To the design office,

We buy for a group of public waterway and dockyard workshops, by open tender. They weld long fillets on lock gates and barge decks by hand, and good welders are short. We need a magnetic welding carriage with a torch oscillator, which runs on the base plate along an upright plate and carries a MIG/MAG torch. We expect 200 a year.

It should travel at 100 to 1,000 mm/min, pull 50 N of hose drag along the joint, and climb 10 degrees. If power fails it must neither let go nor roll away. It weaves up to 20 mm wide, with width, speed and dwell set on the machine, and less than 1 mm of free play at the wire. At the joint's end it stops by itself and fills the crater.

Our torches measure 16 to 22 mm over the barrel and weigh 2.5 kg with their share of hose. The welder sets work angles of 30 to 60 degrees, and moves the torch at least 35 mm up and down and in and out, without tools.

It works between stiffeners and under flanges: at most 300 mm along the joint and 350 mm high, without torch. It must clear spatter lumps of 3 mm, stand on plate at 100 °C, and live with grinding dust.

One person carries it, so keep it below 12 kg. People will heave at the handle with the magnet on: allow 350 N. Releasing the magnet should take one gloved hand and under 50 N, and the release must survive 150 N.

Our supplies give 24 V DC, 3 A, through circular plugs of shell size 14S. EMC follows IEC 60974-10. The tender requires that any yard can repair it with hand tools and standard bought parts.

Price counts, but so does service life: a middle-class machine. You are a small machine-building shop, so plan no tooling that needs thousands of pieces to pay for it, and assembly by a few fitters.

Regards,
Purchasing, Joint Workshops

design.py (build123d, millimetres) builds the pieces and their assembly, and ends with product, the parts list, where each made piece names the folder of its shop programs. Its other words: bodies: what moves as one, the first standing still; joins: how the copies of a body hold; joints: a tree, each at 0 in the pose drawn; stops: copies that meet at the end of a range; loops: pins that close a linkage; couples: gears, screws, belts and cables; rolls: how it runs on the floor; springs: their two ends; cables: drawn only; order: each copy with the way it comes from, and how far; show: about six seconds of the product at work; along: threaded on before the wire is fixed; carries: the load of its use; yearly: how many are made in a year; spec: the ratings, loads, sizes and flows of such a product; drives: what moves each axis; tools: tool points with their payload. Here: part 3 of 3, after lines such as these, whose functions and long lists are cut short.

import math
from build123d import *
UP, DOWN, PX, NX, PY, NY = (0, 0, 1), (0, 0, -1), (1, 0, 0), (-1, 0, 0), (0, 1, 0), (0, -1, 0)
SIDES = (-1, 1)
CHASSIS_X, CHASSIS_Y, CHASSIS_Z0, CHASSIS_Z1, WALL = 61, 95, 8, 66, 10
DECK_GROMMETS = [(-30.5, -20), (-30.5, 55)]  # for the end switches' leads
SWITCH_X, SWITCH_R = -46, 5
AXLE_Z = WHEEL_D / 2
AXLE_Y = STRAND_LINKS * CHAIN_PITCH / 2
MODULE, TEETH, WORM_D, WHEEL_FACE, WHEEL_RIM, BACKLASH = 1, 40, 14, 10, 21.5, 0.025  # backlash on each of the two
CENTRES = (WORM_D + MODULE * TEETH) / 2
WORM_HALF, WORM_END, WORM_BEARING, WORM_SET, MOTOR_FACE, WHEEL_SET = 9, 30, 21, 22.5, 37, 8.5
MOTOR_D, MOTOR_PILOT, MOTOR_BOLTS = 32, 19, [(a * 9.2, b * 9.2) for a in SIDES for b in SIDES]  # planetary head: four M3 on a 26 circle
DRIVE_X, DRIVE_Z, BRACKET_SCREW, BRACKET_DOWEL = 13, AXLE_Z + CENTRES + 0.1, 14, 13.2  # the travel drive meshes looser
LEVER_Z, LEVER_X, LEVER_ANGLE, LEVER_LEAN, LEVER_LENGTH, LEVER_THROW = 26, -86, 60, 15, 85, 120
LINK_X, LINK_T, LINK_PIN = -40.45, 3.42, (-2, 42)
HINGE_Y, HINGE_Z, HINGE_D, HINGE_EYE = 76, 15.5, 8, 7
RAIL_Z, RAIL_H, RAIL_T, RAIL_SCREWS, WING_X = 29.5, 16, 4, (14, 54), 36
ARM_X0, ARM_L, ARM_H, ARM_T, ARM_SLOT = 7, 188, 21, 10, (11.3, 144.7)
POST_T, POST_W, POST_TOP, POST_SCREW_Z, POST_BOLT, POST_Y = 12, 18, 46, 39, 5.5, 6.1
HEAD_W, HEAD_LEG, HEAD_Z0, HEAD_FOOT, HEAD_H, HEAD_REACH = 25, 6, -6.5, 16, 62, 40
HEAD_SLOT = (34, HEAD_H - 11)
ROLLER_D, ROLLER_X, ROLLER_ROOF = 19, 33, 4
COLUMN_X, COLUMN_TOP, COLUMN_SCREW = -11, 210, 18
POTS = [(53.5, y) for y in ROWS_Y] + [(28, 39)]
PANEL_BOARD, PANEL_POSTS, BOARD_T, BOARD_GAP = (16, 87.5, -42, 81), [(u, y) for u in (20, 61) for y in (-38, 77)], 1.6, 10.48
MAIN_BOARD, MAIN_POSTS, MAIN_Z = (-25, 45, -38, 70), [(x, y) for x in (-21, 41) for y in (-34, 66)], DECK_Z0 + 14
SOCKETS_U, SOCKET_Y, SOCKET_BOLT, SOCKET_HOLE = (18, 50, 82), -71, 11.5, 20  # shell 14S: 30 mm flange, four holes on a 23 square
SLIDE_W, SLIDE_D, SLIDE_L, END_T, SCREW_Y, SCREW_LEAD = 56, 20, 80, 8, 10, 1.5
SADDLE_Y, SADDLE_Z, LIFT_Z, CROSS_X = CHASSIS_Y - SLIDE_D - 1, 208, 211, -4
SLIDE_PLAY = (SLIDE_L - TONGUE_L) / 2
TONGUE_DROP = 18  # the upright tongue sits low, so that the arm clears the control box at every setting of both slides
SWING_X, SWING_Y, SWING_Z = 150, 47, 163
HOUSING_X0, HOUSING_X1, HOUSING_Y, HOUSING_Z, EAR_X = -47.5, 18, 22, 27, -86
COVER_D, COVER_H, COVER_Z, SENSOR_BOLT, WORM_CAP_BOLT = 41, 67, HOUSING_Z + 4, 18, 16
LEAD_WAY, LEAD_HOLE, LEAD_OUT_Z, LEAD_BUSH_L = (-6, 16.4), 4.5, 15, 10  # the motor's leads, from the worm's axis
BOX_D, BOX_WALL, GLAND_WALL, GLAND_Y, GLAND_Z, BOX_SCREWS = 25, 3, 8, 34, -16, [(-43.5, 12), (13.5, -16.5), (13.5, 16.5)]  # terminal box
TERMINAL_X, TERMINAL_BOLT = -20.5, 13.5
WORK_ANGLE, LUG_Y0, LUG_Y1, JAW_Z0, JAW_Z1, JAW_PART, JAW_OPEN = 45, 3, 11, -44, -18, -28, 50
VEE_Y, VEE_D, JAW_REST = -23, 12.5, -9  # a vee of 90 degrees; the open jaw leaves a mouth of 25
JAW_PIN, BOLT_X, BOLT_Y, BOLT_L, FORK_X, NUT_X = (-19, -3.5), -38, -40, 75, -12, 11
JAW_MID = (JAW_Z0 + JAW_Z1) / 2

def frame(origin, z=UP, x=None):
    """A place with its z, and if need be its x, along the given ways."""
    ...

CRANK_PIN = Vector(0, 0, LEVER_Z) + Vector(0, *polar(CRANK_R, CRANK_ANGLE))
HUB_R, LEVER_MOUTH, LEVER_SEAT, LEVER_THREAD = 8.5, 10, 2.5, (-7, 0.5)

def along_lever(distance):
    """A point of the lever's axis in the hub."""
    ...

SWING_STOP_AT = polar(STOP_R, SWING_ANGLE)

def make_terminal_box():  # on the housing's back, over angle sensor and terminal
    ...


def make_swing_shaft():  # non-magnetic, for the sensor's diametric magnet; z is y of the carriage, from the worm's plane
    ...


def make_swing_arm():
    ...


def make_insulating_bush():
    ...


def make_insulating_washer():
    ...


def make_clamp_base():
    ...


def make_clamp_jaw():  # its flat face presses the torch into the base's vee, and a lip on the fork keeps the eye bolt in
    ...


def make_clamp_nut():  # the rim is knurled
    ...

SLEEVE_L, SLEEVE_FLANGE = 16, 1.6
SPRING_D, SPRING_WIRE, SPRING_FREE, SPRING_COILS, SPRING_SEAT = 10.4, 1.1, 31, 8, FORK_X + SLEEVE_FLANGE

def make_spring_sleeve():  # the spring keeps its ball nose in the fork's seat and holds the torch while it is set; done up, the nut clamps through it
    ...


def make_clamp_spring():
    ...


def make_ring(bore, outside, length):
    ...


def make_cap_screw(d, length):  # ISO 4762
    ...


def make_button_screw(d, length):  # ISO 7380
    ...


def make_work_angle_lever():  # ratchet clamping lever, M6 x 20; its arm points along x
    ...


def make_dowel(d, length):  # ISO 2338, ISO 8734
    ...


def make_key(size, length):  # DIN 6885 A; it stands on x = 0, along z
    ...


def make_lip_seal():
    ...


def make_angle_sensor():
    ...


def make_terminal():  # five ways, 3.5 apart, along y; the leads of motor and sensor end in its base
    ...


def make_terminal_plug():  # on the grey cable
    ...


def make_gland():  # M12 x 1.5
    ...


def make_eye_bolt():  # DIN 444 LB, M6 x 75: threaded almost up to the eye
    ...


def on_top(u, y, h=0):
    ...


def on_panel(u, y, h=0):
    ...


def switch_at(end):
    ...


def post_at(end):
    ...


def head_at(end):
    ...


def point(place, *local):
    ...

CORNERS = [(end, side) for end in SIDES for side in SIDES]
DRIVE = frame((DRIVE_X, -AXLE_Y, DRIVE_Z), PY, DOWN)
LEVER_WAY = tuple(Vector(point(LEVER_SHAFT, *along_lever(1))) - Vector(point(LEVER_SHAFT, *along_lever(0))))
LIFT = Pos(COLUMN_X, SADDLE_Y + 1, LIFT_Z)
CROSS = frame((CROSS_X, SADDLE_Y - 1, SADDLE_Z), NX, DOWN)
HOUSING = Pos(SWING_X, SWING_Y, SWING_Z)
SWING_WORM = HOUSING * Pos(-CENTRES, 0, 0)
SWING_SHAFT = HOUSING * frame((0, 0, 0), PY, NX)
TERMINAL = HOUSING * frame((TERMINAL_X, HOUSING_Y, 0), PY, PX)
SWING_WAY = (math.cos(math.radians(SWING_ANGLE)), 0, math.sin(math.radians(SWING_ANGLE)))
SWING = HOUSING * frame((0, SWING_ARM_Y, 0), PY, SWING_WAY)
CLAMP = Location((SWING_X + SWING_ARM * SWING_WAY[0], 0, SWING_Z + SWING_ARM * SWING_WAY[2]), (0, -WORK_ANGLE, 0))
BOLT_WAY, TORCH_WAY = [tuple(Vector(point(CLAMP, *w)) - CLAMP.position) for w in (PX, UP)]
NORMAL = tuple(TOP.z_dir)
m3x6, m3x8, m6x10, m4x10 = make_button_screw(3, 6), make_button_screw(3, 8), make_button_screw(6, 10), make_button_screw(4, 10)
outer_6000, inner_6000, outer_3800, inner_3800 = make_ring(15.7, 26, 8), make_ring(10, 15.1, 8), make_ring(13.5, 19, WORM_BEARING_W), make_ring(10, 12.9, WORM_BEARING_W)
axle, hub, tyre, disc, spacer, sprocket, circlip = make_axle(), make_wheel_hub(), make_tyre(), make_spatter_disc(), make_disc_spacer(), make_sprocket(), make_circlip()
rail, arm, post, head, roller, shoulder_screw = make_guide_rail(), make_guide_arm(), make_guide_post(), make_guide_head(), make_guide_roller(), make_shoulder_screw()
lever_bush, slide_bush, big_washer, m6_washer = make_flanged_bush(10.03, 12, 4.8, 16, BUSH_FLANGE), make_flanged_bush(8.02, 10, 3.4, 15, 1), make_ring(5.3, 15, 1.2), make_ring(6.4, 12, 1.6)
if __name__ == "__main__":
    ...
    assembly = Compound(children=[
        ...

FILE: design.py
        *[SWING_WORM * Pos(0, 0, COVER_Z + 3) * frame(Vector(way) * COVER_D / 2, way) * make_button_screw(3, 5) for way in (PX, PY)],  # Cover screw
        SWING_SHAFT * make_swing_shaft(),  # Swing shaft-1
        SWING_SHAFT * Pos(0, 0, -17) * make_ring(17.7, 28, 8),  # Front bearing outer ring-1
        SWING_SHAFT * Pos(0, 0, -17) * make_ring(12, 17.1, 8),  # Front bearing inner ring-1
        SWING_SHAFT * Pos(0, 0, HOUSING_Y - 8) * outer_6000,  # Rear bearing outer ring-1
        SWING_SHAFT * Pos(0, 0, HOUSING_Y - 8) * inner_6000,  # Rear bearing inner ring-1
        SWING_SHAFT * Pos(0, 0, HOUSING_Y + 0.1) * circlip,  # Swing circlip-1
        SWING_SHAFT * Pos(0, 0, -HOUSING_Y) * make_lip_seal(),  # Lip seal-1
        SWING_SHAFT * Pos(0, 0, HOUSING_Y + 0.5) * make_dowel(6, 3),  # Sensor magnet-1
        HOUSING * frame((0, HOUSING_Y, 0), PY, UP) * make_angle_sensor(),  # Angle sensor-1
        *[HOUSING * frame((0, HOUSING_Y + 3, s * SENSOR_BOLT), PY) * m3x8 for s in SIDES],  # Sensor screw
        TERMINAL * make_terminal(),  # Terminal-1
        *[TERMINAL * Pos(0, s * TERMINAL_BOLT, 3) * m3x8 for s in SIDES],  # Terminal screw
        TERMINAL * make_terminal_plug(),  # Terminal plug-1
        HOUSING * make_terminal_box(),  # Terminal box-1
        *[HOUSING * frame((a, HOUSING_Y + BOX_D, b), PY) * make_cap_screw(3, 30) for a, b in BOX_SCREWS],  # Terminal box screw
        HOUSING * frame((HOUSING_X0, GLAND_Y, GLAND_Z), NX) * make_gland(),  # Cable gland-1
        HOUSING * frame((SWING_STOP_AT[0], 5.6 - HOUSING_Y, SWING_STOP_AT[1]), NY) * make_dowel(4, 12),  # Swing stop-1
        SWING * make_swing_arm(),  # Swing arm-1
        SWING * Pos(3.5, 0, 5) * make_key(4, 8),  # Swing arm key-1
        SWING * Rot(180, 0, 0) * big_washer,  # Swing arm washer-1
        SWING * frame((0, 0, -1.2), DOWN) * make_button_screw(5, 10),  # Swing arm screw-1

        CLAMP * frame((0, LUG_Y1, 0), PY) * make_insulating_washer(),  # Insulating washer-1
        CLAMP * frame((0, LUG_Y0 + 1.5, 0), PY) * make_insulating_bush(),  # Insulating bush-1
        CLAMP * frame((0, LUG_Y0 + 1.5, 0), NY) * m6_washer,  # Work angle washer-1
        CLAMP * frame((0, LUG_Y0 + 1.5 - 1.6, 0), NY, (1, 0, 1)) * make_work_angle_lever(),  # Work angle lever-1
        CLAMP * make_clamp_base(),  # Clamp base-1
        CLAMP * make_clamp_jaw(),  # Clamp jaw-1
        CLAMP * Pos(*JAW_PIN, JAW_Z0) * make_dowel(5, JAW_Z1 - JAW_Z0),  # Jaw pin-1
        CLAMP * frame((BOLT_X, BOLT_Y, JAW_MID), PX, PY) * make_eye_bolt(),  # Eye bolt-1
        CLAMP * Pos(BOLT_X, BOLT_Y, JAW_MID + 6.4) * shoulder_screw,  # Eye bolt screw-1
        CLAMP * frame((FORK_X, BOLT_Y, JAW_MID), PX) * make_spring_sleeve(),  # Spring sleeve-1
        CLAMP * frame((SPRING_SEAT, BOLT_Y, JAW_MID), PX) * make_clamp_spring(),  # Clamp spring-1
        CLAMP * frame((NUT_X, BOLT_Y, JAW_MID), PX) * make_clamp_nut(),  # Clamp nut-1
    ])


def made(material, finish, **more):
    return {"material": material, "finish": finish, **more}


def bought(name, finish=None, material=None, grams=None, **more):
    return {"bought": name, **{key: value for key, value in (("finish", finish), ("material", material), ("grams", grams)) if value}, **more}


def thread(male, d, pitch, start, end):
    return {"male": male, "d": d, "pitch": pitch, "from": list(start), "to": list(end)}


def each(name, *numbers):
    """The names of copies: those given, or the first so many if there is one number."""
    return [f"{name}-{n}" for n in (numbers if len(numbers) > 1 else range(1, numbers[0] + 1))]


def put(copies, way=None, travel=30, **more):
    return {"put": [copies] if isinstance(copies, str) else list(copies), **({"from": list(way), "travel": travel} if way else {}), **more}


def back(way):
    return tuple(-v for v in way)


ALUMINIUM, TURNING_STEEL, STEEL, BRASS, BRONZE = "aluminium 6061-T6", "free-cutting steel 11SMnPb30", "mild steel S235", "brass C360", "phosphor bronze"
STRONG_STEEL, TOUGH_STEEL = "structural steel S355", "alloy steel 42CrMo4"  # the second as bar, quenched and tempered as sold
BLACK, BRIGHT, ZINC, OLIVE, BLACKENED = "black paint", "aluminium", "zinc steel", "#56642e paint", "blackened steel"
MOTOR_THREADS = [thread(False, 3, 0.5, (a, b, 0), (a, b, 7.5)) for a, b in MOTOR_BOLTS]
TRAVEL_MOTOR = "DC motor 24 V 25 W 4200 rpm, brushed, with 32 mm planetary head 16:1, encoder, six-way plug and suppression capacitors"
SWING_MOTOR = "DC motor 24 V 6 W 5000 rpm, brushed, with 32 mm planetary head 14:1, side leads and suppression capacitors"
POT, LIMIT = "potentiometer 10k linear, 9 mm, sealed, M7 bushing", "plunger limit switch M8, normally closed, 24 V 1 A, plug-in"
SHOULDER = bought("shoulder screw ISO 7379 6x10, M5", BLACKENED, "steel", threads=[thread(True, 5, 0.8, (0, 0, -10), (0, 0, -19.4))])
CIRCLIP = bought("circlip DIN 471 10x1", BLACKENED, "spring steel", flexible=True)

PIECES = {
    "Chassis": made(ALUMINIUM, BLACK), "Bottom plate": made("stainless steel 304", "stainless steel"), "Deck gasket": made("foam", "#8c2f22 plastic"),
    "Bottom gasket": made("silicone", "black rubber"), "Panel gasket": made("silicone", "black rubber"),
    "Deck": made("steel DC01", BLACK), "Hood": made("steel DC01", BLACK), "Rating plate": made("aluminium 5052-H32", BRIGHT),
    "Panel": made("aluminium 5052-H32", "#e4e4de paint"), "Display window": made("acrylic", "#701010 plastic"),
    "Main board": made("FR4", "green plastic"), "Panel board": made("FR4", "green plastic"),
    "Axle": made("steel C45", "steel"), "Wheel hub": made(TURNING_STEEL, ZINC), "Tyre": made("silicone", "black rubber"),
    "Spatter disc": made("copper", "copper"), "Disc spacer": made(TURNING_STEEL, ZINC), "Tensioner slide": made(STEEL, ZINC), "Tensioner shoe": made("acetal (POM)", "white plastic"),
    "Worm": made(TOUGH_STEEL, "steel"), "Motor bracket": made(ALUMINIUM, BRIGHT), "Bearing spacer": made(TURNING_STEEL, "steel"),
    "Magnet holder": made(STRONG_STEEL, ZINC), "Holder arm": made(STRONG_STEEL, ZINC), "Lifting arm": made(STRONG_STEEL, ZINC),
    "Hinge pin": made(TOUGH_STEEL, "steel"), "Release link": made(STEEL, ZINC), "Crank": made("steel C45", ZINC),
    "Lever shaft": made("steel C45", "chrome", threads=[thread(False, 6, 1, along_lever(-HUB_R), along_lever(LEVER_THREAD[1]))]),
    "Magnet lever": made(TOUGH_STEEL, "chrome", threads=[thread(True, 6, 1, *[(0, 0, z) for z in LEVER_THREAD])]),
    "Guide rail": made("stainless steel 304", "stainless steel"), "Guide arm": made("steel C45", BLACKENED), "Guide post": made(STEEL, BLACKENED),
    "Guide head": made(BRASS, "brass"), "Guide roller": made(BRASS, "brass"),
    "Handle plate": made(ALUMINIUM, BLACK), "Grip": made(ALUMINIUM, BLACK), "Column": made(ALUMINIUM, BRIGHT),
    "Slide body": made(ALUMINIUM, BRIGHT), "Slide end plate": made(ALUMINIUM, BRIGHT), "Gib": made(BRASS, "brass"), "Saddle": made(BRASS, "brass"),
    "Slide nut": made(BRONZE, "bronze", threads=[thread(False, 10, SCREW_LEAD, (-8, 0, SCREW_Y), (8, 0, SCREW_Y))]),
    "Lead screw": made(TURNING_STEEL, "steel", threads=[thread(True, 10, SCREW_LEAD, (0, 0, 0.5 - SLIDE_L / 2), (0, 0, SLIDE_L / 2 - 4))]), "Slide knob": made(ALUMINIUM, BRIGHT),
    "Oscillator arm": made(ALUMINIUM, BRIGHT), "Oscillator housing": made(ALUMINIUM, BRIGHT), "Housing cap": made(ALUMINIUM, BLACK), "Worm cap": made(ALUMINIUM, BRIGHT),
    "Terminal box": made(ALUMINIUM, BRIGHT), "Motor flange": made(ALUMINIUM, BRIGHT), "Motor cover": made(ALUMINIUM, BRIGHT), "Swing shaft": made("stainless steel 303", "stainless steel"), "Swing arm": made(ALUMINIUM, BRIGHT),
    "Insulating bush": made("phenolic laminate", "#9a5a34 plastic"), "Insulating washer": made("phenolic laminate", "#9a5a34 plastic"),
    "Clamp base": made(ALUMINIUM, BRIGHT), "Clamp jaw": made(ALUMINIUM, BRIGHT), "Clamp nut": made(ALUMINIUM, BRIGHT), "Clamp spring": made("spring steel", ZINC), "Spring sleeve": made(TURNING_STEEL, ZINC),

    "Travel gearmotor": bought(TRAVEL_MOTOR, "steel", "steel", 410, threads=MOTOR_THREADS), "Travel gearmotor shaft": bought(TRAVEL_MOTOR, "steel", "steel", 12),
    "Swing gearmotor": bought(SWING_MOTOR, "steel", "steel", 205, threads=MOTOR_THREADS), "Swing gearmotor shaft": bought(SWING_MOTOR, "steel", "steel", 12),
    # The sensor's span is set to the 50 degrees between the stops, and its zero is taught with the arm at its middle: a count is 0.06 degrees, 0.2 mm at the arc, and 16 are averaged
    "Angle sensor": bought("Hall angle sensor, absolute encoder 12 bit, 5 V, programmable: 0.5 to 4.5 V over 50 degrees", "black plastic", "PBT-GF30", 14), "Sensor magnet": bought("MAGNET 6x3"),
    "Worm wheel": bought("worm wheel module 1, 40 teeth, throated for a one-start worm of 14, bore 10 with keyway", "bronze", BRONZE, threads=[thread(False, 4, 0.7, (-10, 0, WHEEL_SET), (-5, 0, WHEEL_SET))]),
    "Magnet": bought("neodymium block magnet N48SH 63.5x25.4x12.7, 150 C, nickel plated", "chrome", "steel", 154),
    "Sprocket": bought("sprocket ISO 04C, 14 teeth, bore 10 with keyway", BLACKENED, "steel", threads=[thread(False, 4, 0.7, (-10, 0, 5.5), (-5, 0, 5.5))]),
    "Chain": bought("roller chain ISO 04C, 6.35 mm pitch, 46 links", BLACKENED, "steel", 42),
    "Lever bush": bought("flanged sintered bronze bush 10x12x6", "bronze", "sintered bronze"), "Slide bush": bought("flanged sintered bronze bush 8x10x4", "bronze", "sintered bronze"),
    "Lip seal": bought("shaft lip seal 15x28x4", "black rubber", "rubber NBR"), "Deck grommet": bought("slit cable grommet 3x11", "black rubber", "rubber CR"),
    "Terminal": bought("pluggable terminal block base, five ways, 3.5 mm, 8 A, keyed, with flanges", "green plastic", "PA6", 4), "Cable gland": bought("GLAND M12", "black plastic"),
    "Terminal plug": bought("pluggable terminal block plug, five ways, 3.5 mm, 8 A, keyed", "green plastic", "PA6", 3), "End switch plug": bought("angled push-on plug, two ways, keyed", "black plastic", "PA6", 2),
    "End switch": bought(LIMIT, BLACKENED, "steel", 10, threads=[thread(True, 8, 1.25, (0, 0, 0), (0, 0, -15))]), "End switch plunger": bought(LIMIT, BLACKENED, "steel", 11),
    "Potentiometer": bought(POT, "steel", "steel", 5, threads=[thread(True, 7, 0.75, (0, 0, 0), (0, 0, 6))]), "Potentiometer shaft": bought(POT, BRIGHT, "aluminium", 1),
    "Potentiometer nut": bought("panel nut M7x0.75", ZINC, "steel", threads=[thread(False, 7, 0.75, (0, 0, 0), (0, 0, 2))]),
    "Setting knob": bought("pointer knob 15 mm for a 6 mm D shaft", "black plastic", "ABS"),
    "Speed knob": bought("skirted knob 22 mm for a 6 mm D shaft", "black plastic", "ABS"), "Speed knob cap": bought("skirted knob 22 mm for a 6 mm D shaft", BRIGHT, "aluminium"),
    "Toggle switch": bought("miniature toggle switch, on-off-on, 24 V 3 A, M6 bushing", "chrome", "steel", 5, threads=[thread(True, 6, 0.75, (0, 0, 0), (0, 0, 7))]),
    "Toggle boot": bought("toggle sealing boot with M6 nut", "black plastic", "silicone", 2, threads=[thread(False, 6, 0.75, (0, 0, 0), (0, 0, 5))]),
    "Socket": bought("circular socket MS3102A 14S, 13 A", OLIVE, "aluminium", 18, threads=[thread(True, 22.2, 1.27, (0, 0, 5), (0, 0, 17))]),
    "Socket cap": bought("dust cap MS25043 14", OLIVE, "aluminium", 12, threads=[thread(False, 22.2, 1.27, (0, 0, 5.5), (0, 0, 17))]),
    "Oscillator plug": bought("circular plug MS3106A 14S-5 with cable clamp", OLIVE, "aluminium", 48, threads=[thread(False, 22.2, 1.27, (0, 0, 5.5), (0, 0, 17))]),
    "Bend guard": bought("cable bend guard, 7 mm", "black rubber", "rubber CR"), "Lead bush": bought("silicone cable bush 3x4.5x10", "black rubber", "silicone"),
    "Supply cap chain": bought("bead chain 3 mm with eyelets, 130 long", "chrome", "stainless steel 304"), "Trigger cap chain": bought("bead chain 3 mm with eyelets, 110 long", "chrome", "stainless steel 304"),
    "Wing screw": bought("wing screw DIN 316 M6x25, yellow zinc", "brass", "steel", threads=[thread(True, 6, 1, (0, 0, 0), (0, 0, -25))]),
    "Work angle lever": bought("ratchet clamping lever M6x20, 45 mm arm, die-cast zinc with steel stud", BLACK, "steel", 35, threads=[thread(True, 6, 1, (0, 0, 0), (0, 0, -20))]),
    "Eye bolt": bought("eye bolt DIN 444 LB M6x75, long thread", ZINC, "steel", threads=[thread(True, 6, 1, (0, 0, 12), (0, 0, BOLT_L))]),
    "Roller screw": SHOULDER, "Eye bolt screw": SHOULDER, "Axle circlip": CIRCLIP, "Swing circlip": CIRCLIP,
    **{f"{name} bearing {ring} ring": bought(f"BEARING {size}") for name, size in (("Axle", 6000), ("Front", 6001), ("Rear", 6000)) for ring in ("outer", "inner")},
    **{f"Worm bearing {ring} ring": bought("double-row angular contact ball bearing 3800-2RS, 10x19x7", "steel", "steel") for ring in ("outer", "inner")},
    **{name: bought(f"parallel key DIN 6885 {size}", "steel", "steel") for name, size in (("Hub key", "3x3x8"), ("Sprocket key", "3x3x8"), ("Worm wheel key", "3x3x14"), ("Swing arm key", "4x4x8"))},
    **{name: bought(f"hardened dowel ISO 8734 {size}", "steel", "steel") for name, size in (("Crank stop", "6x20"), ("Swing stop", "4x12"), ("Crank pin", "5x10"), ("Holder pin", "5x10"))},

    "Bracket dowel": bought("pull dowel DIN 7979 5x16, with an M3 thread to draw it", "steel", "steel"),
    # The disc spring's friction, 0.45 N m or 5 N at the tip, damps the lever and keeps it where it is put while the carriage is carried
    "Lever disc spring": bought("disc spring DIN 2093 C 20x10.2x0.5, 1.15 high when free, 245 N at 0.7", BLACKENED, "spring steel", flexible=True),
    "Knob wave washer": bought("wave washer 8.3x14.5x0.3, 1.5 high when free, 120 N at 0.7", BLACKENED, "spring steel", flexible=True),
    "Gasket spacer": bought("shim washer DIN 988 4x8x1", ZINC, "steel"),
    "Wheel washer": bought("mudguard washer 4.3x15x1.2", ZINC, "steel"), "Swing arm washer": bought("large washer DIN 9021 M5", ZINC, "steel"),
    **{name: bought(size, BLACKENED) for size, names in {
        "ISO4762 M3x12": ("Motor screw", "End plate screw"), "ISO4762 M4x12": ("Bracket screw", "Post screw", "Housing screw"), "ISO4762 M5x12": ("Handle screw", "Column screw", "Slide screw"),
        "ISO4026 M4x4": ("Worm set screw",), "ISO4026 M4x5": ("Sprocket set screw", "Worm wheel set screw", "Knob set screw"), "ISO4026 M4x8": ("Gib screw, thread lock",), "ISO7380 M6x16": ("Head screw",),
    }.items() for name in names},
    **{name: bought(size, ZINC) for size, names in {
        "ISO7380 M3x5": ("Cover screw",), "ISO7380 M3x6": ("Bottom screw", "Main board screw", "Panel screw", "Panel board screw", "Socket screw"), "ISO7380 M3x8": ("Sensor screw", "Flange screw", "Terminal screw"),
        "ISO7380 M4x8": ("Earth screw", "Knob screw"), "ISO7380 M4x10": ("Deck screw", "Shoe screw"), "ISO7380 M5x10": ("Swing arm screw",), "ISO7380 M4x12": ("Wheel screw",),
        "ISO7380 M4x20": ("Disc screw",), "ISO7380 M6x16": ("Tensioner screw",), "ISO4762 M3x12": ("Cap screw",), "ISO4762 M8x25": ("Grip screw",),
        "ISO4762 M3x30": ("Terminal box screw",), "ISO4762 M4x60": ("Deck bolt",), "ISO7380 M3x12": ("Worm cap screw",), "ISO7380 M6x10": ("Worm end screw",), "ISO10642 M4x10": ("Rail screw",), "ISO4032 M5": ("Roller nut",),
        "ISO7089 M4": ("Knob washer",), "ISO7089 M6": ("Wing screw washer", "Head washer", "Work angle washer", "Tensioner washer", "Worm end washer"), "ISO7089 M8": ("Grip washer",), "DIN6799 6": ("Hinge clip",),
        "ISO2338 4x20": ("Cross pin",), "ISO2338 5x26": ("Jaw pin",), "CLINCH M4": ("Deck clinch nut",),
        "CLINCH M3": ("Clinch nut",), "STANDOFF M3x14": ("Main board standoff",), "STANDOFF M3x12": ("Panel board standoff",),
    }.items() for name in names},
}
for name, piece in PIECES.items():
    if "bought" not in piece:
        piece["folder"] = name.lower().replace(" ", "_")


def axle_body(n):
    pair = (2 * n - 1, 2 * n)
    return [copy for name in ("Axle bearing inner ring", "Axle circlip", "Hub key", "Wheel hub", "Tyre") for copy in each(name, *pair)] + [
        f"{name}-{n}" for name in ("Axle", "Wheel washer", "Wheel screw", "Disc spacer", "Spatter disc", "Disc screw", "Sprocket", "Sprocket key", "Sprocket set screw")]


def numbered(n, *names):
    return [f"{name}-{n}" for name in names]


def span(name, first, last):
    return [f"{name}-{n}" for n in range(first, last + 1)]


WHEEL_PARTS, WORM_PARTS = ("Worm wheel", "Worm wheel key", "Worm wheel set screw"), ("Worm", "Worm set screw", "Worm bearing inner ring", "Worm end washer", "Worm end screw")
SCREW_PARTS = ("Lead screw", "Slide knob", "Knob set screw", "Knob washer", "Knob screw", "Knob wave washer")
ENDS = {1: "front", 2: "rear"}
DIALS = ("swing width", "swing speed", "left dwell", "right dwell", "travel speed")
KNOBS = each("Setting knob", 4) + ["Speed knob-1"]

BODIES = {
    "frame": ["Chassis-1"],
    "front axle": axle_body(1) + numbered(1, *WHEEL_PARTS),
    "rear axle": axle_body(2),
    "travel worm": numbered(1, *WORM_PARTS, "Travel gearmotor shaft"),
    "lever": numbered(1, "Lever shaft", "Magnet lever", "Crank", "Crank pin", "Cross pin"),
    "link": ["Release link-1"],
    "magnet": ["Magnet holder-1", "Holder arm-1", "Lifting arm-1", "Holder pin-1", *each("Magnet", 2)],
    **{f"{end} guide": numbered(n, "Guide arm", "Guide post", "Head washer", "Head screw") + span("Post screw", 2 * n - 1, 2 * n) for n, end in ENDS.items()},
    **{f"{end} head": numbered(n, "Guide head", "Roller screw", "Roller nut") for n, end in ENDS.items()},
    **{f"{end} roller": [f"Guide roller-{n}"] for n, end in ENDS.items()},
    **{f"{end} plunger": [f"End switch plunger-{n}"] for n, end in ENDS.items()},
    "lift screw": numbered(1, *SCREW_PARTS),
    "saddle": ["Saddle-1", *each("Slide nut", 2)],
    "cross screw": numbered(2, *SCREW_PARTS),
    "cross slide": [*numbered(2, "Slide body", "Gib", "Worm bearing outer ring"), *span("Gib screw, thread lock", 4, 6), *span("Slide end plate", 3, 4), *span("End plate screw", 9, 16), *each("Slide bush", 3, 4, 6),
                    *span("Slide screw", 5, 8), *span("Motor screw", 5, 8), *each("Housing screw", 3), *each("Cap screw", 4), *each("Worm cap screw", 2), *each("Flange screw", 4),
                    *each("Cover screw", 2), *each("Sensor screw", 2), *each("Terminal screw", 2), *each("Terminal box screw", 3),
                    *numbered(1, "Oscillator arm", "Oscillator housing", "Housing cap", "Worm cap", "Motor flange", "Lead bush", "Swing gearmotor", "Motor cover", "Swing stop", "Front bearing outer ring",
                              "Rear bearing outer ring", "Lip seal", "Angle sensor", "Terminal", "Terminal plug", "Terminal box", "Cable gland")],
    "swing worm": numbered(2, *WORM_PARTS) + ["Swing gearmotor shaft-1"],
    "swing": numbered(2, *WHEEL_PARTS) + numbered(1, "Swing shaft", "Front bearing inner ring", "Rear bearing inner ring", "Swing circlip", "Sensor magnet", "Swing arm", "Swing arm key",
                                                  "Swing arm washer", "Swing arm screw", "Insulating washer", "Insulating bush", "Work angle washer", "Work angle lever"),
    "clamp": numbered(1, "Clamp base", "Eye bolt screw"),
    "eye bolt": numbered(1, "Eye bolt", "Clamp spring"),
    "sleeve": ["Spring sleeve-1"],
    "jaw": ["Clamp jaw-1", "Jaw pin-1"],
    "clamp nut": ["Clamp nut-1"],
    **{f"{name} dial": [f"Potentiometer shaft-{k + 1}", KNOBS[k]] + ["Speed knob cap-1"] * (k == 4) for k, name in enumerate(DIALS)},
}

JOINS = [
    *[[f"Axle bearing outer ring-{n}", "Chassis-1", "press"] for n in range(1, 5)],
    *[[f"Axle bearing inner ring-{n}", f"Axle-{(n + 1) // 2}", "press"] for n in range(1, 5)],
    *[[f"Tyre-{n}", f"Wheel hub-{n}", "overmould"] for n in range(1, 5)],
    *[[f"Worm bearing inner ring-{n}", f"Worm-{n}", "press"] for n in (1, 2)],
    *[[copy, "Chassis-1", "press"] for copy in (*each("Lever bush", 2), *each("Crank stop", 2), "Bracket dowel-1", "Hinge pin-1")],
    ["Crank pin-1", "Crank-1", "press"], ["Cross pin-1", "Crank-1", "press"], ["Holder pin-1", "Lifting arm-1", "press"], ["Jaw pin-1", "Clamp jaw-1", "press"],
    *[[copy, "Magnet holder-1", "glue"] for copy in each("Magnet", 2)],  # heat-curing epoxy
    *[[copy, "Magnet holder-1", "weld"] for copy in ("Holder arm-1", "Lifting arm-1")],  # fillets, before reaming, plating and magnets
    ["Hood-1", "Deck-1", "weld"],  # TIG stitches, and the hood's four corners; seam sealer closes the foot between them before coating
    *[[copy, "Deck-1", "press"] for copy in each("Deck clinch nut", 2)],
    *[[f"End switch plug-{n}", f"End switch-{n}", "press"] for n in ENDS], ["Terminal plug-1", "Terminal-1", "press"], ["Lead bush-1", "Motor flange-1", "press"],
    *[[copy, "Hood-1", "press"] for copy in each("Clinch nut", 16)],
    ["Rating plate-1", "Hood-1", "glue"], *[[copy, "Panel-1", "glue"] for copy in each("Display window", 4)],
    *[[copy, "Deck-1", "press"] for copy in each("Main board standoff", 4)], *[[copy, "Panel-1", "press"] for copy in each("Panel board standoff", 4)],
    *[[copy, "Panel board-1", "solder"] for copy in each("Potentiometer", 5) + each("Toggle switch", 3)],
    *[[KNOBS[k], f"Potentiometer shaft-{k + 1}", "press"] for k in range(5)],
    ["Supply cap chain-1", "Socket cap-1", "linked"], ["Trigger cap chain-1", "Socket cap-2", "linked"], ["Bend guard-1", "Oscillator plug-1", "clamp"],
    *[[f"Slide bush-{bush}", f"Slide end plate-{plate}", "press"] for bush, plate in ((1, 1), (2, 2), (3, 3), (4, 4), (5, 1), (6, 3))],
    *[[copy, "Oscillator housing-1", "press"] for copy in ("Front bearing outer ring-1", "Rear bearing outer ring-1", "Lip seal-1", "Swing stop-1")], ["Worm bearing outer ring-2", "Worm cap-1", "press"],
    *[[f"{end} bearing inner ring-1", "Swing shaft-1", "press"] for end in ("Front", "Rear")], ["Sensor magnet-1", "Swing shaft-1", "glue"],
]


def joint(name, kind, on, moves, at, axis, limits=None, **more):
    return {"name": name, "type": kind, "on": on, "moves": moves, "at": list(at), "axis": list(axis), **({"range": list(limits)} if limits else {}), **more}


LIFT_RANGE = [LIFT_Z - SADDLE_Z + TONGUE_DROP + s * SLIDE_PLAY for s in SIDES]
CROSS_RANGE = [COLUMN_X - CROSS_X + s * SLIDE_PLAY for s in SIDES]
GUIDE_RANGE = [SWITCH_X + SWITCH_R - ARM_X0, WING_X - ARM_X0 - ARM_SLOT[0] + 0.3]
HEAD_RANGE = [POST_SCREW_Z - HEAD_Z0 - z + play for z, play in zip(HEAD_SLOT[::-1], (-0.3, 0.3))]
TURN, NUT_OFF = SCREW_LEAD / 360, 360 * (BOLT_X + BOLT_L - NUT_X + 1)
SLEEVE_PLAY = NUT_X - FORK_X - SLEEVE_L

JOINTS = [
    joint("travel", "hinge", "frame", "front axle", (0, -AXLE_Y, AXLE_Z), PX),
    joint("rear axle", "hinge", "frame", "rear axle", (0, AXLE_Y, AXLE_Z), PX),
    joint("travel worm", "hinge", "frame", "travel worm", point(DRIVE, 0, 0, 0), PY),
    joint("magnet lever", "hinge", "frame", "lever", (-CHASSIS_X, 0, LEVER_Z), PX, (0, LEVER_THROW)),
    joint("link", "hinge", "lever", "link", (LINK_X, CRANK_PIN.Y, CRANK_PIN.Z), PX),
    joint("magnet", "hinge", "frame", "magnet", (0, HINGE_Y, HINGE_Z), PX),
    *[joint(f"{end} guide", "slide", "frame", f"{end} guide", (WING_X, SIDES[n - 1] * CHASSIS_Y, RAIL_Z), PX, GUIDE_RANGE, holds_by=[f"Wing screw washer-{n}", f"Guide arm-{n}"]) for n, end in ENDS.items()],
    *[joint(f"{end} head", "slide", f"{end} guide", f"{end} head", point(post_at(SIDES[n - 1]), 0, POST_SCREW_Z, POST_T), UP, HEAD_RANGE, holds_by=numbered(n, "Head washer", "Guide head")) for n, end in ENDS.items()],
    *[joint(f"{end} roller", "hinge", f"{end} head", f"{end} roller", point(head_at(SIDES[n - 1]), ROLLER_X, 0, 7), UP) for n, end in ENDS.items()],
    *[joint(f"{end} end switch", "slide", "frame", f"{end} plunger", point(switch_at(SIDES[n - 1]), 0, 0, 0), (0, -SIDES[n - 1], 0), (0, 2), holds_by=numbered(n, "End switch", "End switch plunger")) for n, end in ENDS.items()],
    joint("lift knob", "hinge", "frame", "lift screw", point(LIFT, 0, SCREW_Y, 0), DOWN, [v / TURN for v in LIFT_RANGE]),
    joint("lift", "slide", "frame", "saddle", (COLUMN_X, SADDLE_Y + 1, SADDLE_Z - TONGUE_DROP), UP, LIFT_RANGE),
    joint("cross", "slide", "saddle", "cross slide", (COLUMN_X, SADDLE_Y - 1, SADDLE_Z), PX, CROSS_RANGE),
    joint("cross knob", "hinge", "cross slide", "cross screw", point(CROSS, 0, SCREW_Y, 0), PX, [v / TURN for v in CROSS_RANGE]),
    joint("swing", "hinge", "cross slide", "swing", (SWING_X, SWING_Y, SWING_Z), PY, (-18, 18)),
    joint("swing worm", "hinge", "cross slide", "swing worm", point(SWING_WORM, 0, 0, 0), UP),
    # The work angle has no stops: it is held by friction anywhere in its range.
    joint("work angle", "hinge", "swing", "clamp", point(CLAMP, 0, LUG_Y1, 0), PY, (-45, 45), holds_by=["Insulating washer-1", "Clamp base-1"]),
    # The nut stays on: slackened, it lets the sleeve be drawn back over the fork's lip and the eye bolt fold out. The shut jaw ends its swing inward; on a torch it follows the open jaw, by up to 10.5 degrees
    joint("eye bolt", "hinge", "clamp", "eye bolt", point(CLAMP, BOLT_X, BOLT_Y, JAW_MID), TORCH_WAY, (-90, 9.5), holds_by="hand", after={"sleeve": SLEEVE_PLAY}),
    joint("sleeve", "slide", "eye bolt", "sleeve", point(CLAMP, FORK_X, BOLT_Y, JAW_MID), BOLT_WAY, (0, SLEEVE_PLAY)),
    joint("clamp nut", "screw", "eye bolt", "clamp nut", point(CLAMP, NUT_X, BOLT_Y, JAW_MID), BOLT_WAY, (-360 * SLEEVE_PLAY, NUT_OFF), pitch=1, comes_out=True),
    joint("jaw", "hinge", "clamp", "jaw", point(CLAMP, *JAW_PIN, JAW_MID), TORCH_WAY, (0, JAW_OPEN), after={"sleeve": SLEEVE_PLAY, "eye bolt": -90}),
    *[joint(f"{name} dial", "hinge", "frame", f"{name} dial", point(on_top(*POTS[k]), 0, 0, 3), NORMAL, (-150, 150), holds_by=numbered(k + 1, "Potentiometer", "Potentiometer shaft")) for k, name in enumerate(DIALS)],
]


def path(copies, *moves):
    return {"put": [copies] if isinstance(copies, str) else list(copies), "path": [list(m) for m in moves]}


def group(name, *steps):
    return {"group": name, "steps": list(steps)}


def worm_set(n, out):
    return group(f"worm set {n}", put(f"Worm-{n}"), put(numbered(n, "Worm bearing outer ring", "Worm bearing inner ring"), out), put(f"Worm end washer-{n}", out, 15), put(f"Worm end screw-{n}", out, 15))


def slide_steps(n, knob_way, gib_way, back_way):
    plates = ((2 * n - 1, knob_way), (2 * n, back(knob_way)))
    return [put(f"Slide body-{n}", knob_way, 90), put(f"Gib-{n}", knob_way, 90), put(span("Gib screw, thread lock", 3 * n - 2, 3 * n), gib_way, 15), put(f"Lead screw-{n}", knob_way, 110),
            *[step for k, way in plates for step in (
                group(f"end plate {k}", put(f"Slide end plate-{k}"), put(f"Slide bush-{k}", back(way), 10), *[put(f"Slide bush-{n + 4}", way, 10)] * (way == knob_way)),
                put(f"@end plate {k}", way, 60), put(span("End plate screw", 4 * k - 3, 4 * k), way, 20))],
            put(f"Knob wave washer-{n}", knob_way, 50), put(f"Slide knob-{n}", knob_way, 50), put(f"Knob washer-{n}", knob_way, 10), put(f"Knob screw-{n}", knob_way, 15), put(f"Knob set screw-{n}", back_way, 8)]


def rail_steps(n):
    out = (0, SIDES[n - 1], 0)
    return [put(f"Guide rail-{n}", out), put(span("Rail screw", 2 * n - 1, 2 * n), out), put(numbered(n, "End switch", "End switch plunger"), out),
            path(f"End switch plug-{n}", (0, -7 * SIDES[n - 1], 0), (0, 0, 50))]


def guide_steps(n):
    out = (0, SIDES[n - 1], 0)
    return [group(f"guide head {n}", put(f"Guide head-{n}"), put(f"Guide roller-{n}", DOWN), put(f"Roller screw-{n}", DOWN), put(f"Roller nut-{n}", UP, 10)),
            group(f"guide {n}", put(f"Guide arm-{n}"), put(f"Guide post-{n}", PX), put(span("Post screw", 2 * n - 1, 2 * n), PX), put(f"@guide head {n}", PX), put(f"Head washer-{n}", PX, 50), put(f"Head screw-{n}", PX, 50)),
            put(f"@guide {n}", out), put(f"Wing screw washer-{n}", out), put(f"Wing screw-{n}", out)]


INWARD = back(NORMAL)
# Medium thread lock goes on every set screw, on the magnet lever, and on the screws of wheels, discs, knobs, motors, worms, worm cap, rollers, swing arm and eye bolt. Worms and chain are greased.
ORDER = [
    put("Chassis-1"), put(["Lever bush-1", *each("Crank stop", 2)], NX), path("Lever bush-2", (10, 0, 0), (0, 0, 60)),
    put("Lever shaft-1", NX), path("Lever disc spring-1", (12, 0, 0), (0, 0, 70)), group("crank", put("Crank-1"), put("Crank pin-1", PX)), path("@crank", (15, 0, 0), (0, 0, 70)), put("Cross pin-1", DOWN),
    path("Release link-1", (8, 0, 0), (0, 0, 70)),
    group("magnet", put("Magnet holder-1"), put("Holder arm-1", PX), put("Lifting arm-1", NX), put("Holder pin-1", NX), put("Magnet-2", DOWN), put("Magnet-1", DOWN)), path("@magnet", (3.8, 0, 0), (0, 0, 70)),
    put("Hinge pin-1", PX, 130), put(each("Hinge clip", 2), DOWN),
    # Each axle comes in through its wall, and is pushed on past its place to take its sprocket; wheel and sprockets go up to the collar
    put("Worm wheel-1", DOWN, 50), group("front axle", put("Axle-1"), put(["Worm wheel key-1", "Sprocket key-1"], UP)), put("@front axle", PX, 150), put("Worm wheel set screw-1", DOWN),
    put("Sprocket-1", DOWN, 50, aside={copy: [-36, 0, 0] for copy in numbered(1, "Axle", "Sprocket key", *WHEEL_PARTS)}),
    group("rear axle", put("Axle-2"), put("Sprocket key-2", UP)), put("@rear axle", PX, 150), put("Sprocket-2", DOWN, 50, aside={copy: [-36, 0, 0] for copy in numbered(2, "Axle", "Sprocket key")}),
    *[put(numbered(n + 1, "Axle bearing outer ring", "Axle bearing inner ring"), (s, 0, 0)) for n, (e, s) in enumerate(CORNERS)],
    put(each("Axle circlip", 4), in_place="opened"), put(each("Sprocket set screw", 2), DOWN), put("Chain-1", in_place="threaded"),
    group("tensioner", put("Tensioner slide-1"), put("Tensioner shoe-1", NX), put("Shoe screw-1", NX)), put("@tensioner", UP, 50), put("Tensioner washer-1", PX), put("Tensioner screw-1", PX),
    worm_set(1, NY),
    group("travel drive", put("Motor bracket-1"), put("@worm set 1", NY, 70), put("Bearing spacer-1", NY), put(numbered(1, "Travel gearmotor", "Travel gearmotor shaft"), PY),
          *[path(f"Motor screw-{k}", (0, -14, 0), (0, 0, -math.copysign(20, a))) for k, (a, b) in enumerate(MOTOR_BOLTS, 1)], put("Worm set screw-1", DOWN)),
    put("@travel drive", UP, 50), put("Bracket dowel-1", NY), put(each("Bracket screw", 2), NY), put("Earth screw-1", NX),
    *rail_steps(1), *rail_steps(2), put("Bottom gasket-1", DOWN), put("Bottom plate-1", DOWN), put(each("Bottom screw", 10), DOWN), put(each("Hub key", 4), UP, 70),
    *[step for n, (e, s) in enumerate(CORNERS, 1) for step in (group(f"wheel {n}", put(f"Wheel hub-{n}"), put(f"Tyre-{n}", (s, 0, 0))), put(f"@wheel {n}", (s, 0, 0)))],
    put(each("Wheel washer", 2), NX), put(each("Wheel screw", 2), NX), put(each("Disc spacer", 2), PX), put(each("Spatter disc", 2), PX), put(each("Disc screw", 2), PX),
    put("Magnet lever-1", LEVER_WAY),
    group("hood", put("Hood-1"), put(each("Clinch nut", 16), INWARD, 5)),
    group("panel board", put("Panel board-1"), *[put(numbered(k, "Potentiometer", "Potentiometer shaft"), NORMAL) for k in range(1, 6)], put(each("Toggle switch", 3), NORMAL)),
    group("panel", put("Panel-1"), put(each("Panel board standoff", 4), NORMAL), put(each("Display window", 4), INWARD), put("@panel board", INWARD), put(each("Panel board screw", 4), INWARD),
          put(each("Potentiometer nut", 5), NORMAL), put(each("Toggle boot", 3), NORMAL), put(each("Setting knob", 4), NORMAL), put(["Speed knob-1", "Speed knob cap-1"], NORMAL)),
    # The control box is built and tested as a unit. Its three leads are long enough to be plugged onto motor and end switches while it is held 80 above the chassis
    group("box", put("Deck-1"), put(each("Main board standoff", 4), DOWN), put(each("Deck clinch nut", 2), UP), put("@hood", UP), put(each("Deck grommet", 2), in_place="opened"), put("Rating plate-1", NX),
          put("Main board-1", UP, 70), put(each("Main board screw", 4), UP, 70),
          put(each("Socket", 3), NORMAL), put(each("Socket screw", 2, 3, 4, *range(6, 13)), NORMAL), put("Panel gasket-1", NORMAL), put("@panel", NORMAL), put(each("Panel screw", 4), NORMAL),
          put(each("Socket cap", 2), NORMAL), put(["Supply cap chain-1", "Trigger cap chain-1"], in_place="threaded"), put(each("Socket screw", 1, 5), NORMAL)),
    put("Deck gasket-1", UP), put(each("Gasket spacer", 4), UP), put("@box", UP), put(each("Deck screw", 2), UP), put(each("Deck bolt", 2), DOWN, 70),
    put("Column-1", PY), put(each("Column screw", 4), PY),
    group("slides", put("Saddle-1"), put("Slide nut-1", PY), put("Slide nut-2", NY), *slide_steps(1, UP, NX, PY), *slide_steps(2, NX, UP, NY)),
    put("@slides", NY), put(span("Slide screw", 1, 4), PY), put("Oscillator arm-1", NY), put(span("Slide screw", 5, 8), NY),
    worm_set(2, DOWN), group("swing worm", put("@worm set 2"), put("Worm cap-1", DOWN)),
    group("swing motor", put("Motor flange-1"), put("Lead bush-1", DOWN), put(numbered(1, "Swing gearmotor", "Swing gearmotor shaft"), UP), put(span("Motor screw", 5, 8), DOWN)),
    group("swing shaft", put("Swing shaft-1"), put(numbered(1, "Front bearing outer ring", "Front bearing inner ring"), PY, 50), put("Worm wheel key-2", NX), put("Sensor magnet-1", PY)),
    group("clamp", put("Clamp base-1"), put("Eye bolt-1", NY), put("Eye bolt screw-1", TORCH_WAY), put("Clamp jaw-1", BOLT_WAY, 70), put("Jaw pin-1", TORCH_WAY),
          put("Spring sleeve-1", BOLT_WAY, 55), put("Clamp spring-1", BOLT_WAY, 50), put("Clamp nut-1", BOLT_WAY)),
    # Worm cap and motor flange are pushed toward the wheel until 0.03 of backlash is left, and then screwed tight
    group("oscillator", put("Oscillator housing-1"), put("@swing worm", DOWN, 70), put(each("Worm cap screw", 2), DOWN), put("@swing motor", UP),
          put(each("Flange screw", 4), UP), put("Worm set screw-2", PX, 50), put("Worm wheel-2", PX, 50), put("@swing shaft", NY, 70),
          put(numbered(1, "Rear bearing outer ring", "Rear bearing inner ring"), PY), put("Swing circlip-1", in_place="opened"), put("Worm wheel set screw-2", PX), put("Lip seal-1", NY),
          put("Swing arm key-1", SWING_WAY), put("Swing stop-1", NY), put("Angle sensor-1", PY), put(each("Sensor screw", 2), PY), put("Housing cap-1", PX), put(each("Cap screw", 4), PX),
          put("Terminal-1", PY), put(each("Terminal screw", 2), PY), put("Motor cover-1", UP, 70), put("Cover screw-1", PX), put("Cover screw-2", PY),
          put("Swing arm-1", NY), put("Swing arm washer-1", NY), put("Swing arm screw-1", NY)),
    put("@oscillator", PX, 60), put(each("Housing screw", 3), NY),
    put("Insulating washer-1", NY), put("@clamp", NY), put("Insulating bush-1", NY), put("Work angle washer-1", NY), put("Work angle lever-1", NY),
    group("plug", put("Oscillator plug-1"), put("Bend guard-1", NORMAL)), put("@plug", NORMAL),
    # The grey cable slides in its gland, which is tightened when the box is shut
    put("Terminal plug-1", PY), group("terminal box", put("Terminal box-1"), put("Cable gland-1", NX)), put("@terminal box", PY), put(each("Terminal box screw", 3), PY, 35),
    group("handle", put("Handle plate-1"), put("Grip-1", PY), put("Grip washer-1", NY), put("Grip screw-1", NY)), put("@handle", NY, 120), put(each("Handle screw", 4), NY),
    *guide_steps(1), *guide_steps(2),
]


def cable(d, finish, *points):
    """Through points (x, y, z) of the frame, or (body, x, y, z)."""
    places = [p if isinstance(p[0], str) else ("frame", *p) for p in points]
    ways = [(Vector(places[min(k + 1, len(places) - 1)][1:]) - Vector(places[max(k - 1, 0)][1:])).normalized() for k in range(len(places))]
    return {"d": d, "finish": finish, "through": [[p[0], list(p[1:]), list(way)] for p, way in zip(places, ways)]}


BOARD_TOP = MAIN_Z + BOARD_T
PLUGS = {"supply": (-10, -31), "trigger": (9, -33), "oscillator": (27, -33), "travel motor": (27, 64), "front switch": (-20.5, -20), "rear switch": (-20.5, 55), "panel": (-18.5, 18)}
RIBBON = (41, PLUGS["panel"][1])  # under the panel board, in line with the header on the main board


def into(plug):
    return [(*PLUGS[plug], BOARD_TOP + h) for h in (13, 7)]


def in_oscillator(*points):
    return [("cross slide", *point(HOUSING, *p)) for p in points]


def by_motor(r, z):
    """On the way of the swing motor's leads, r from its axis."""
    way = Vector(LEAD_WAY).normalized()
    return way.X * r - CENTRES, way.Y * r, z


def from_switch(end):
    return [(SWITCH_X, switch_at(end).position.Y - 27 * end, RAIL_Z + h) for h in (12, 17)]


def through_deck(k):
    return [(*DECK_GROMMETS[k], z) for z in (61, 73, 90)]


def from_socket(k):
    return [point(on_top(SOCKETS_U[k], SOCKET_Y), 0, 0, h) for h in (-11, -15)]


# Rails: +24V, 3 A, from the power box by Socket-1 and J1, behind fuse and reverse diode; VT, 24 V 2 A, through travel relay K1; VS, 24 V 1 A, through swing relay K3; +5V, 0.5 A, from converter U1.
# Travel gearmotor (1.3 A, limited to 1.6 A) and its encoder: bridge U3 on VT and the controller's inputs, by J4 and the six-core motor lead.
# Swing gearmotor (0.4 A, limited to 1 A) and angle sensor: bridge U4 on VS and an analogue input, by J3, Socket-3, the plug, the grey five-core cable (signal core screened) and the terminal.
# Stop: the run switch on the panel (by J7) feeds the relay coils through the end switch that leads (J5 or J6, closed at rest, a two-core lead each). K1 drops at once.
# K3 and trigger relay K2 hang on a capacitor for 1.2 to 3 s, in which the controller centres the torch and fills the crater; then they drop whatever it does.
# The controller reads the run switch ahead of the end switches too: after an end stop or a loss of power it starts again only once Run has been off.
# Torch trigger: K2's contact, by J2 and Socket-2. Displays, dials and toggles: the panel board, by J7 and the ribbon. There are no brakes: both worms lock.
CABLES = [
    cable(7, "#c4c4c0 plastic", point(on_top(SOCKETS_U[2], SOCKET_Y), 0, 0, 51), point(on_top(SOCKETS_U[2], SOCKET_Y), 0, 0, 81), (34, -64, 238), (38, -38, 253), (41, -2, 253), (45, 28, 252),
          *[("cross slide", *p) for p in ((50, 57, 246), (60, 72, 218), (52, 88, 188), (54, 87, 162), (65, 83, 150))], *in_oscillator(*[(HOUSING_X0 + x, GLAND_Y, GLAND_Z) for x in (-24, -12, GLAND_WALL)])),
    cable(1.5, "grey plastic", *in_oscillator((HOUSING_X0 + GLAND_WALL, GLAND_Y, GLAND_Z), (-35, 35, -14), (-32.5, 36, -8), (-30, 37, -2), (TERMINAL_X - 4.5, 37, 0))),
    cable(2.4, "red plastic", *in_oscillator(by_motor(13.85, 88), *[by_motor(17.4, z) for z in (74, 64, 40, 24)], (-33, 19.5, 17), (-33, 25, 13.5), (-31, 29, 7), (TERMINAL_X - 4.5, 28, 3))),
    cable(2.4, "black rubber", *in_oscillator((-10, 29, -10.5), (-16, 29, -18), (-26, 28.5, -20), (-33, 28, -13), (-31, 28, -5.5), (TERMINAL_X - 4.5, 28, -3))),
    cable(3, "red plastic", *from_socket(0), (-17, -58, 98), (-12, -43, 99), *into("supply")),
    cable(2.5, "yellow plastic", *from_socket(1), (10, -58, 102), (8, -43, 101), *into("trigger")),
    cable(3.5, "grey plastic", *from_socket(2), (39, -58, 105), (31, -42, 103), *into("oscillator")),
    cable(3.5, "black plastic", (DRIVE_X, 75.7, DRIVE_Z + 21.9), (DRIVE_X, 76, 85), (21, 79, 97), (36, 83, 99), (46, 85, 88), (37, 87, 77), (18, 87, 76), (1, 86, 80), (-4, 83, 93), (4, 77, 104), (20, 68, 106), *into("travel motor")),
    cable(3, "blue plastic", *from_switch(-1), (-39, -73, 57), (-25, -76, 58), (-15, -68, 54), (-18, -55, 49), (-27, -42, 46), (-30.5, -27, 49), *through_deck(0), *into("front switch")),
    cable(3, "blue plastic", *from_switch(1), (-39, 73, 57), (-25, 78, 58), (-13, 74, 52), (-11, 63, 45), (-21, 55, 44), (-29.5, 55, 51), *through_deck(1), *into("rear switch")),
    # The ribbon lies in a loop, so that the panel lifts 100 clear before it is unplugged
    cable(1, "grey plastic", point(on_panel(*RIBBON), 0, 0, -BOARD_GAP - BOARD_T - 7), *[(x, RIBBON[1], z) for x, z in ((7, 102), (16, 102), (32, 104), (46, 104), (51, 100), (46, 96), (20, 96), (-6, 98), (-14, 99))], *into("panel")),
]

product = {
    "name": "Magnetic welding carriage with torch oscillator",
    "yearly": 200,
    "pieces": PIECES,
    "bodies": BODIES,
    "joins": JOINS,
    "joints": JOINTS,
    "loops": [{"between": ["link", "magnet"], "at": [LINK_X, *LINK_PIN], "axis": list(PX)}],
    "couples": [
        {"follows": "travel worm", "drive": "travel", "ratio": TEETH, "between": ["Worm-1", "Worm wheel-1"]},
        {"follows": "rear axle", "drive": "travel", "between": ["Sprocket-2", "Sprocket-1"], "belt": "Chain-1"},
        {"follows": "swing worm", "drive": "swing", "ratio": -TEETH, "between": ["Worm-2", "Worm wheel-2"]},
        {"follows": "lift", "drive": "lift knob", "ratio": TURN, "between": ["Slide nut-1", "Lead screw-1"]},
        {"follows": "cross", "drive": "cross knob", "ratio": TURN, "between": ["Slide nut-2", "Lead screw-2"]},
    ],
    "stops": [
        *[{"joint": "magnet lever", "at": at, "between": ["Crank-1", f"Crank stop-{n}"]} for n, at in ((1, 0), (2, LEVER_THROW))],
        *[{"joint": f"{end} guide", "at": at, "between": numbered(n, "Guide arm", stop)} for n, end in ENDS.items() for at, stop in zip(GUIDE_RANGE, ("End switch", "Wing screw"))],
        *[{"joint": f"{end} head", "at": at, "between": numbered(n, "Guide head", "Head screw")} for n, end in ENDS.items() for at in HEAD_RANGE],
        *[{"joint": "lift", "at": at, "between": ["Saddle-1", f"Slide end plate-{n}"]} for at, n in zip(LIFT_RANGE, (2, 1))],
        *[{"joint": "cross", "at": at, "between": ["Saddle-1", f"Slide end plate-{n}"]} for at, n in zip(CROSS_RANGE, (4, 3))],
        *[{"joint": "jaw", "at": at, "between": ["Clamp jaw-1", "Clamp base-1"]} for at in (0, JAW_OPEN)],
        *[{"joint": "sleeve", "at": at, "between": ["Spring sleeve-1", stop]} for at, stop in ((0, "Clamp jaw-1"), (SLEEVE_PLAY, "Clamp nut-1"))],
        {"joint": "clamp nut", "at": -360 * SLEEVE_PLAY, "between": ["Clamp nut-1", "Spring sleeve-1"]},
    ],
    "springs": [{"copy": "Clamp spring-1", "from": ["sleeve", list(point(CLAMP, SPRING_SEAT, BOLT_Y, JAW_MID))], "to": ["clamp nut", list(point(CLAMP, NUT_X, BOLT_Y, JAW_MID))]}],
    "rolls": {"along": list(PY), "wheels": [["travel", "Tyre-1", "Tyre-2"], ["rear axle", "Tyre-3", "Tyre-4"]], "driven_by": "travel"},
    "drives": [
        {"joint": "travel", "by": ["Travel gearmotor-1", "Travel gearmotor shaft-1"], "rated": 5, "peak": 12, "speed": 39},
        {"joint": "swing", "by": ["Swing gearmotor-1", "Swing gearmotor shaft-1"], "rated": 2.2, "peak": 5, "speed": 53},
    ],
    "tools": [{"on": "Clamp base-1", "at": list(point(CLAMP, JAW_PART, VEE_Y, JAW_MID)), "payload_kg": 2.5}],
    "cables": CABLES,
    "order": ORDER,
    "show": [
        {"move": {"magnet lever": LEVER_THROW}, "seconds": 0.6}, {"move": {"magnet lever": 0}, "seconds": 0.6},
        {"move": {"lift knob": 15 / TURN, "cross knob": 12 / TURN}, "seconds": 1.2},
        *[{"move": {"travel": -27 * k, "swing": 12 * (-1) ** k}, "seconds": 0.7, "steady": True} for k in range(1, 6)],
        {"move": {"swing": 0}, "seconds": 0.4},
    ],
    "carries": [{"on": ["Clamp base-1"], "newtons": 25}],
    "spec": {
        "grams": 9300,
        "volts": 24, "watts": 45,
        "work": [{"drive": f"{name} knob", "by": "hand", "out": name, "travel": 2 * SLIDE_PLAY, "newtons": 25} for name in ("lift", "cross")],
        "loads": [*[{"on": copy, "newtons": 175, "way": list(DOWN)} for copy in each("Magnet", 2)], {"joint": "magnet lever", "newtons": 150}, {"on": "Grip-1", "newtons": 350, "way": list(UP)}],
    },
}
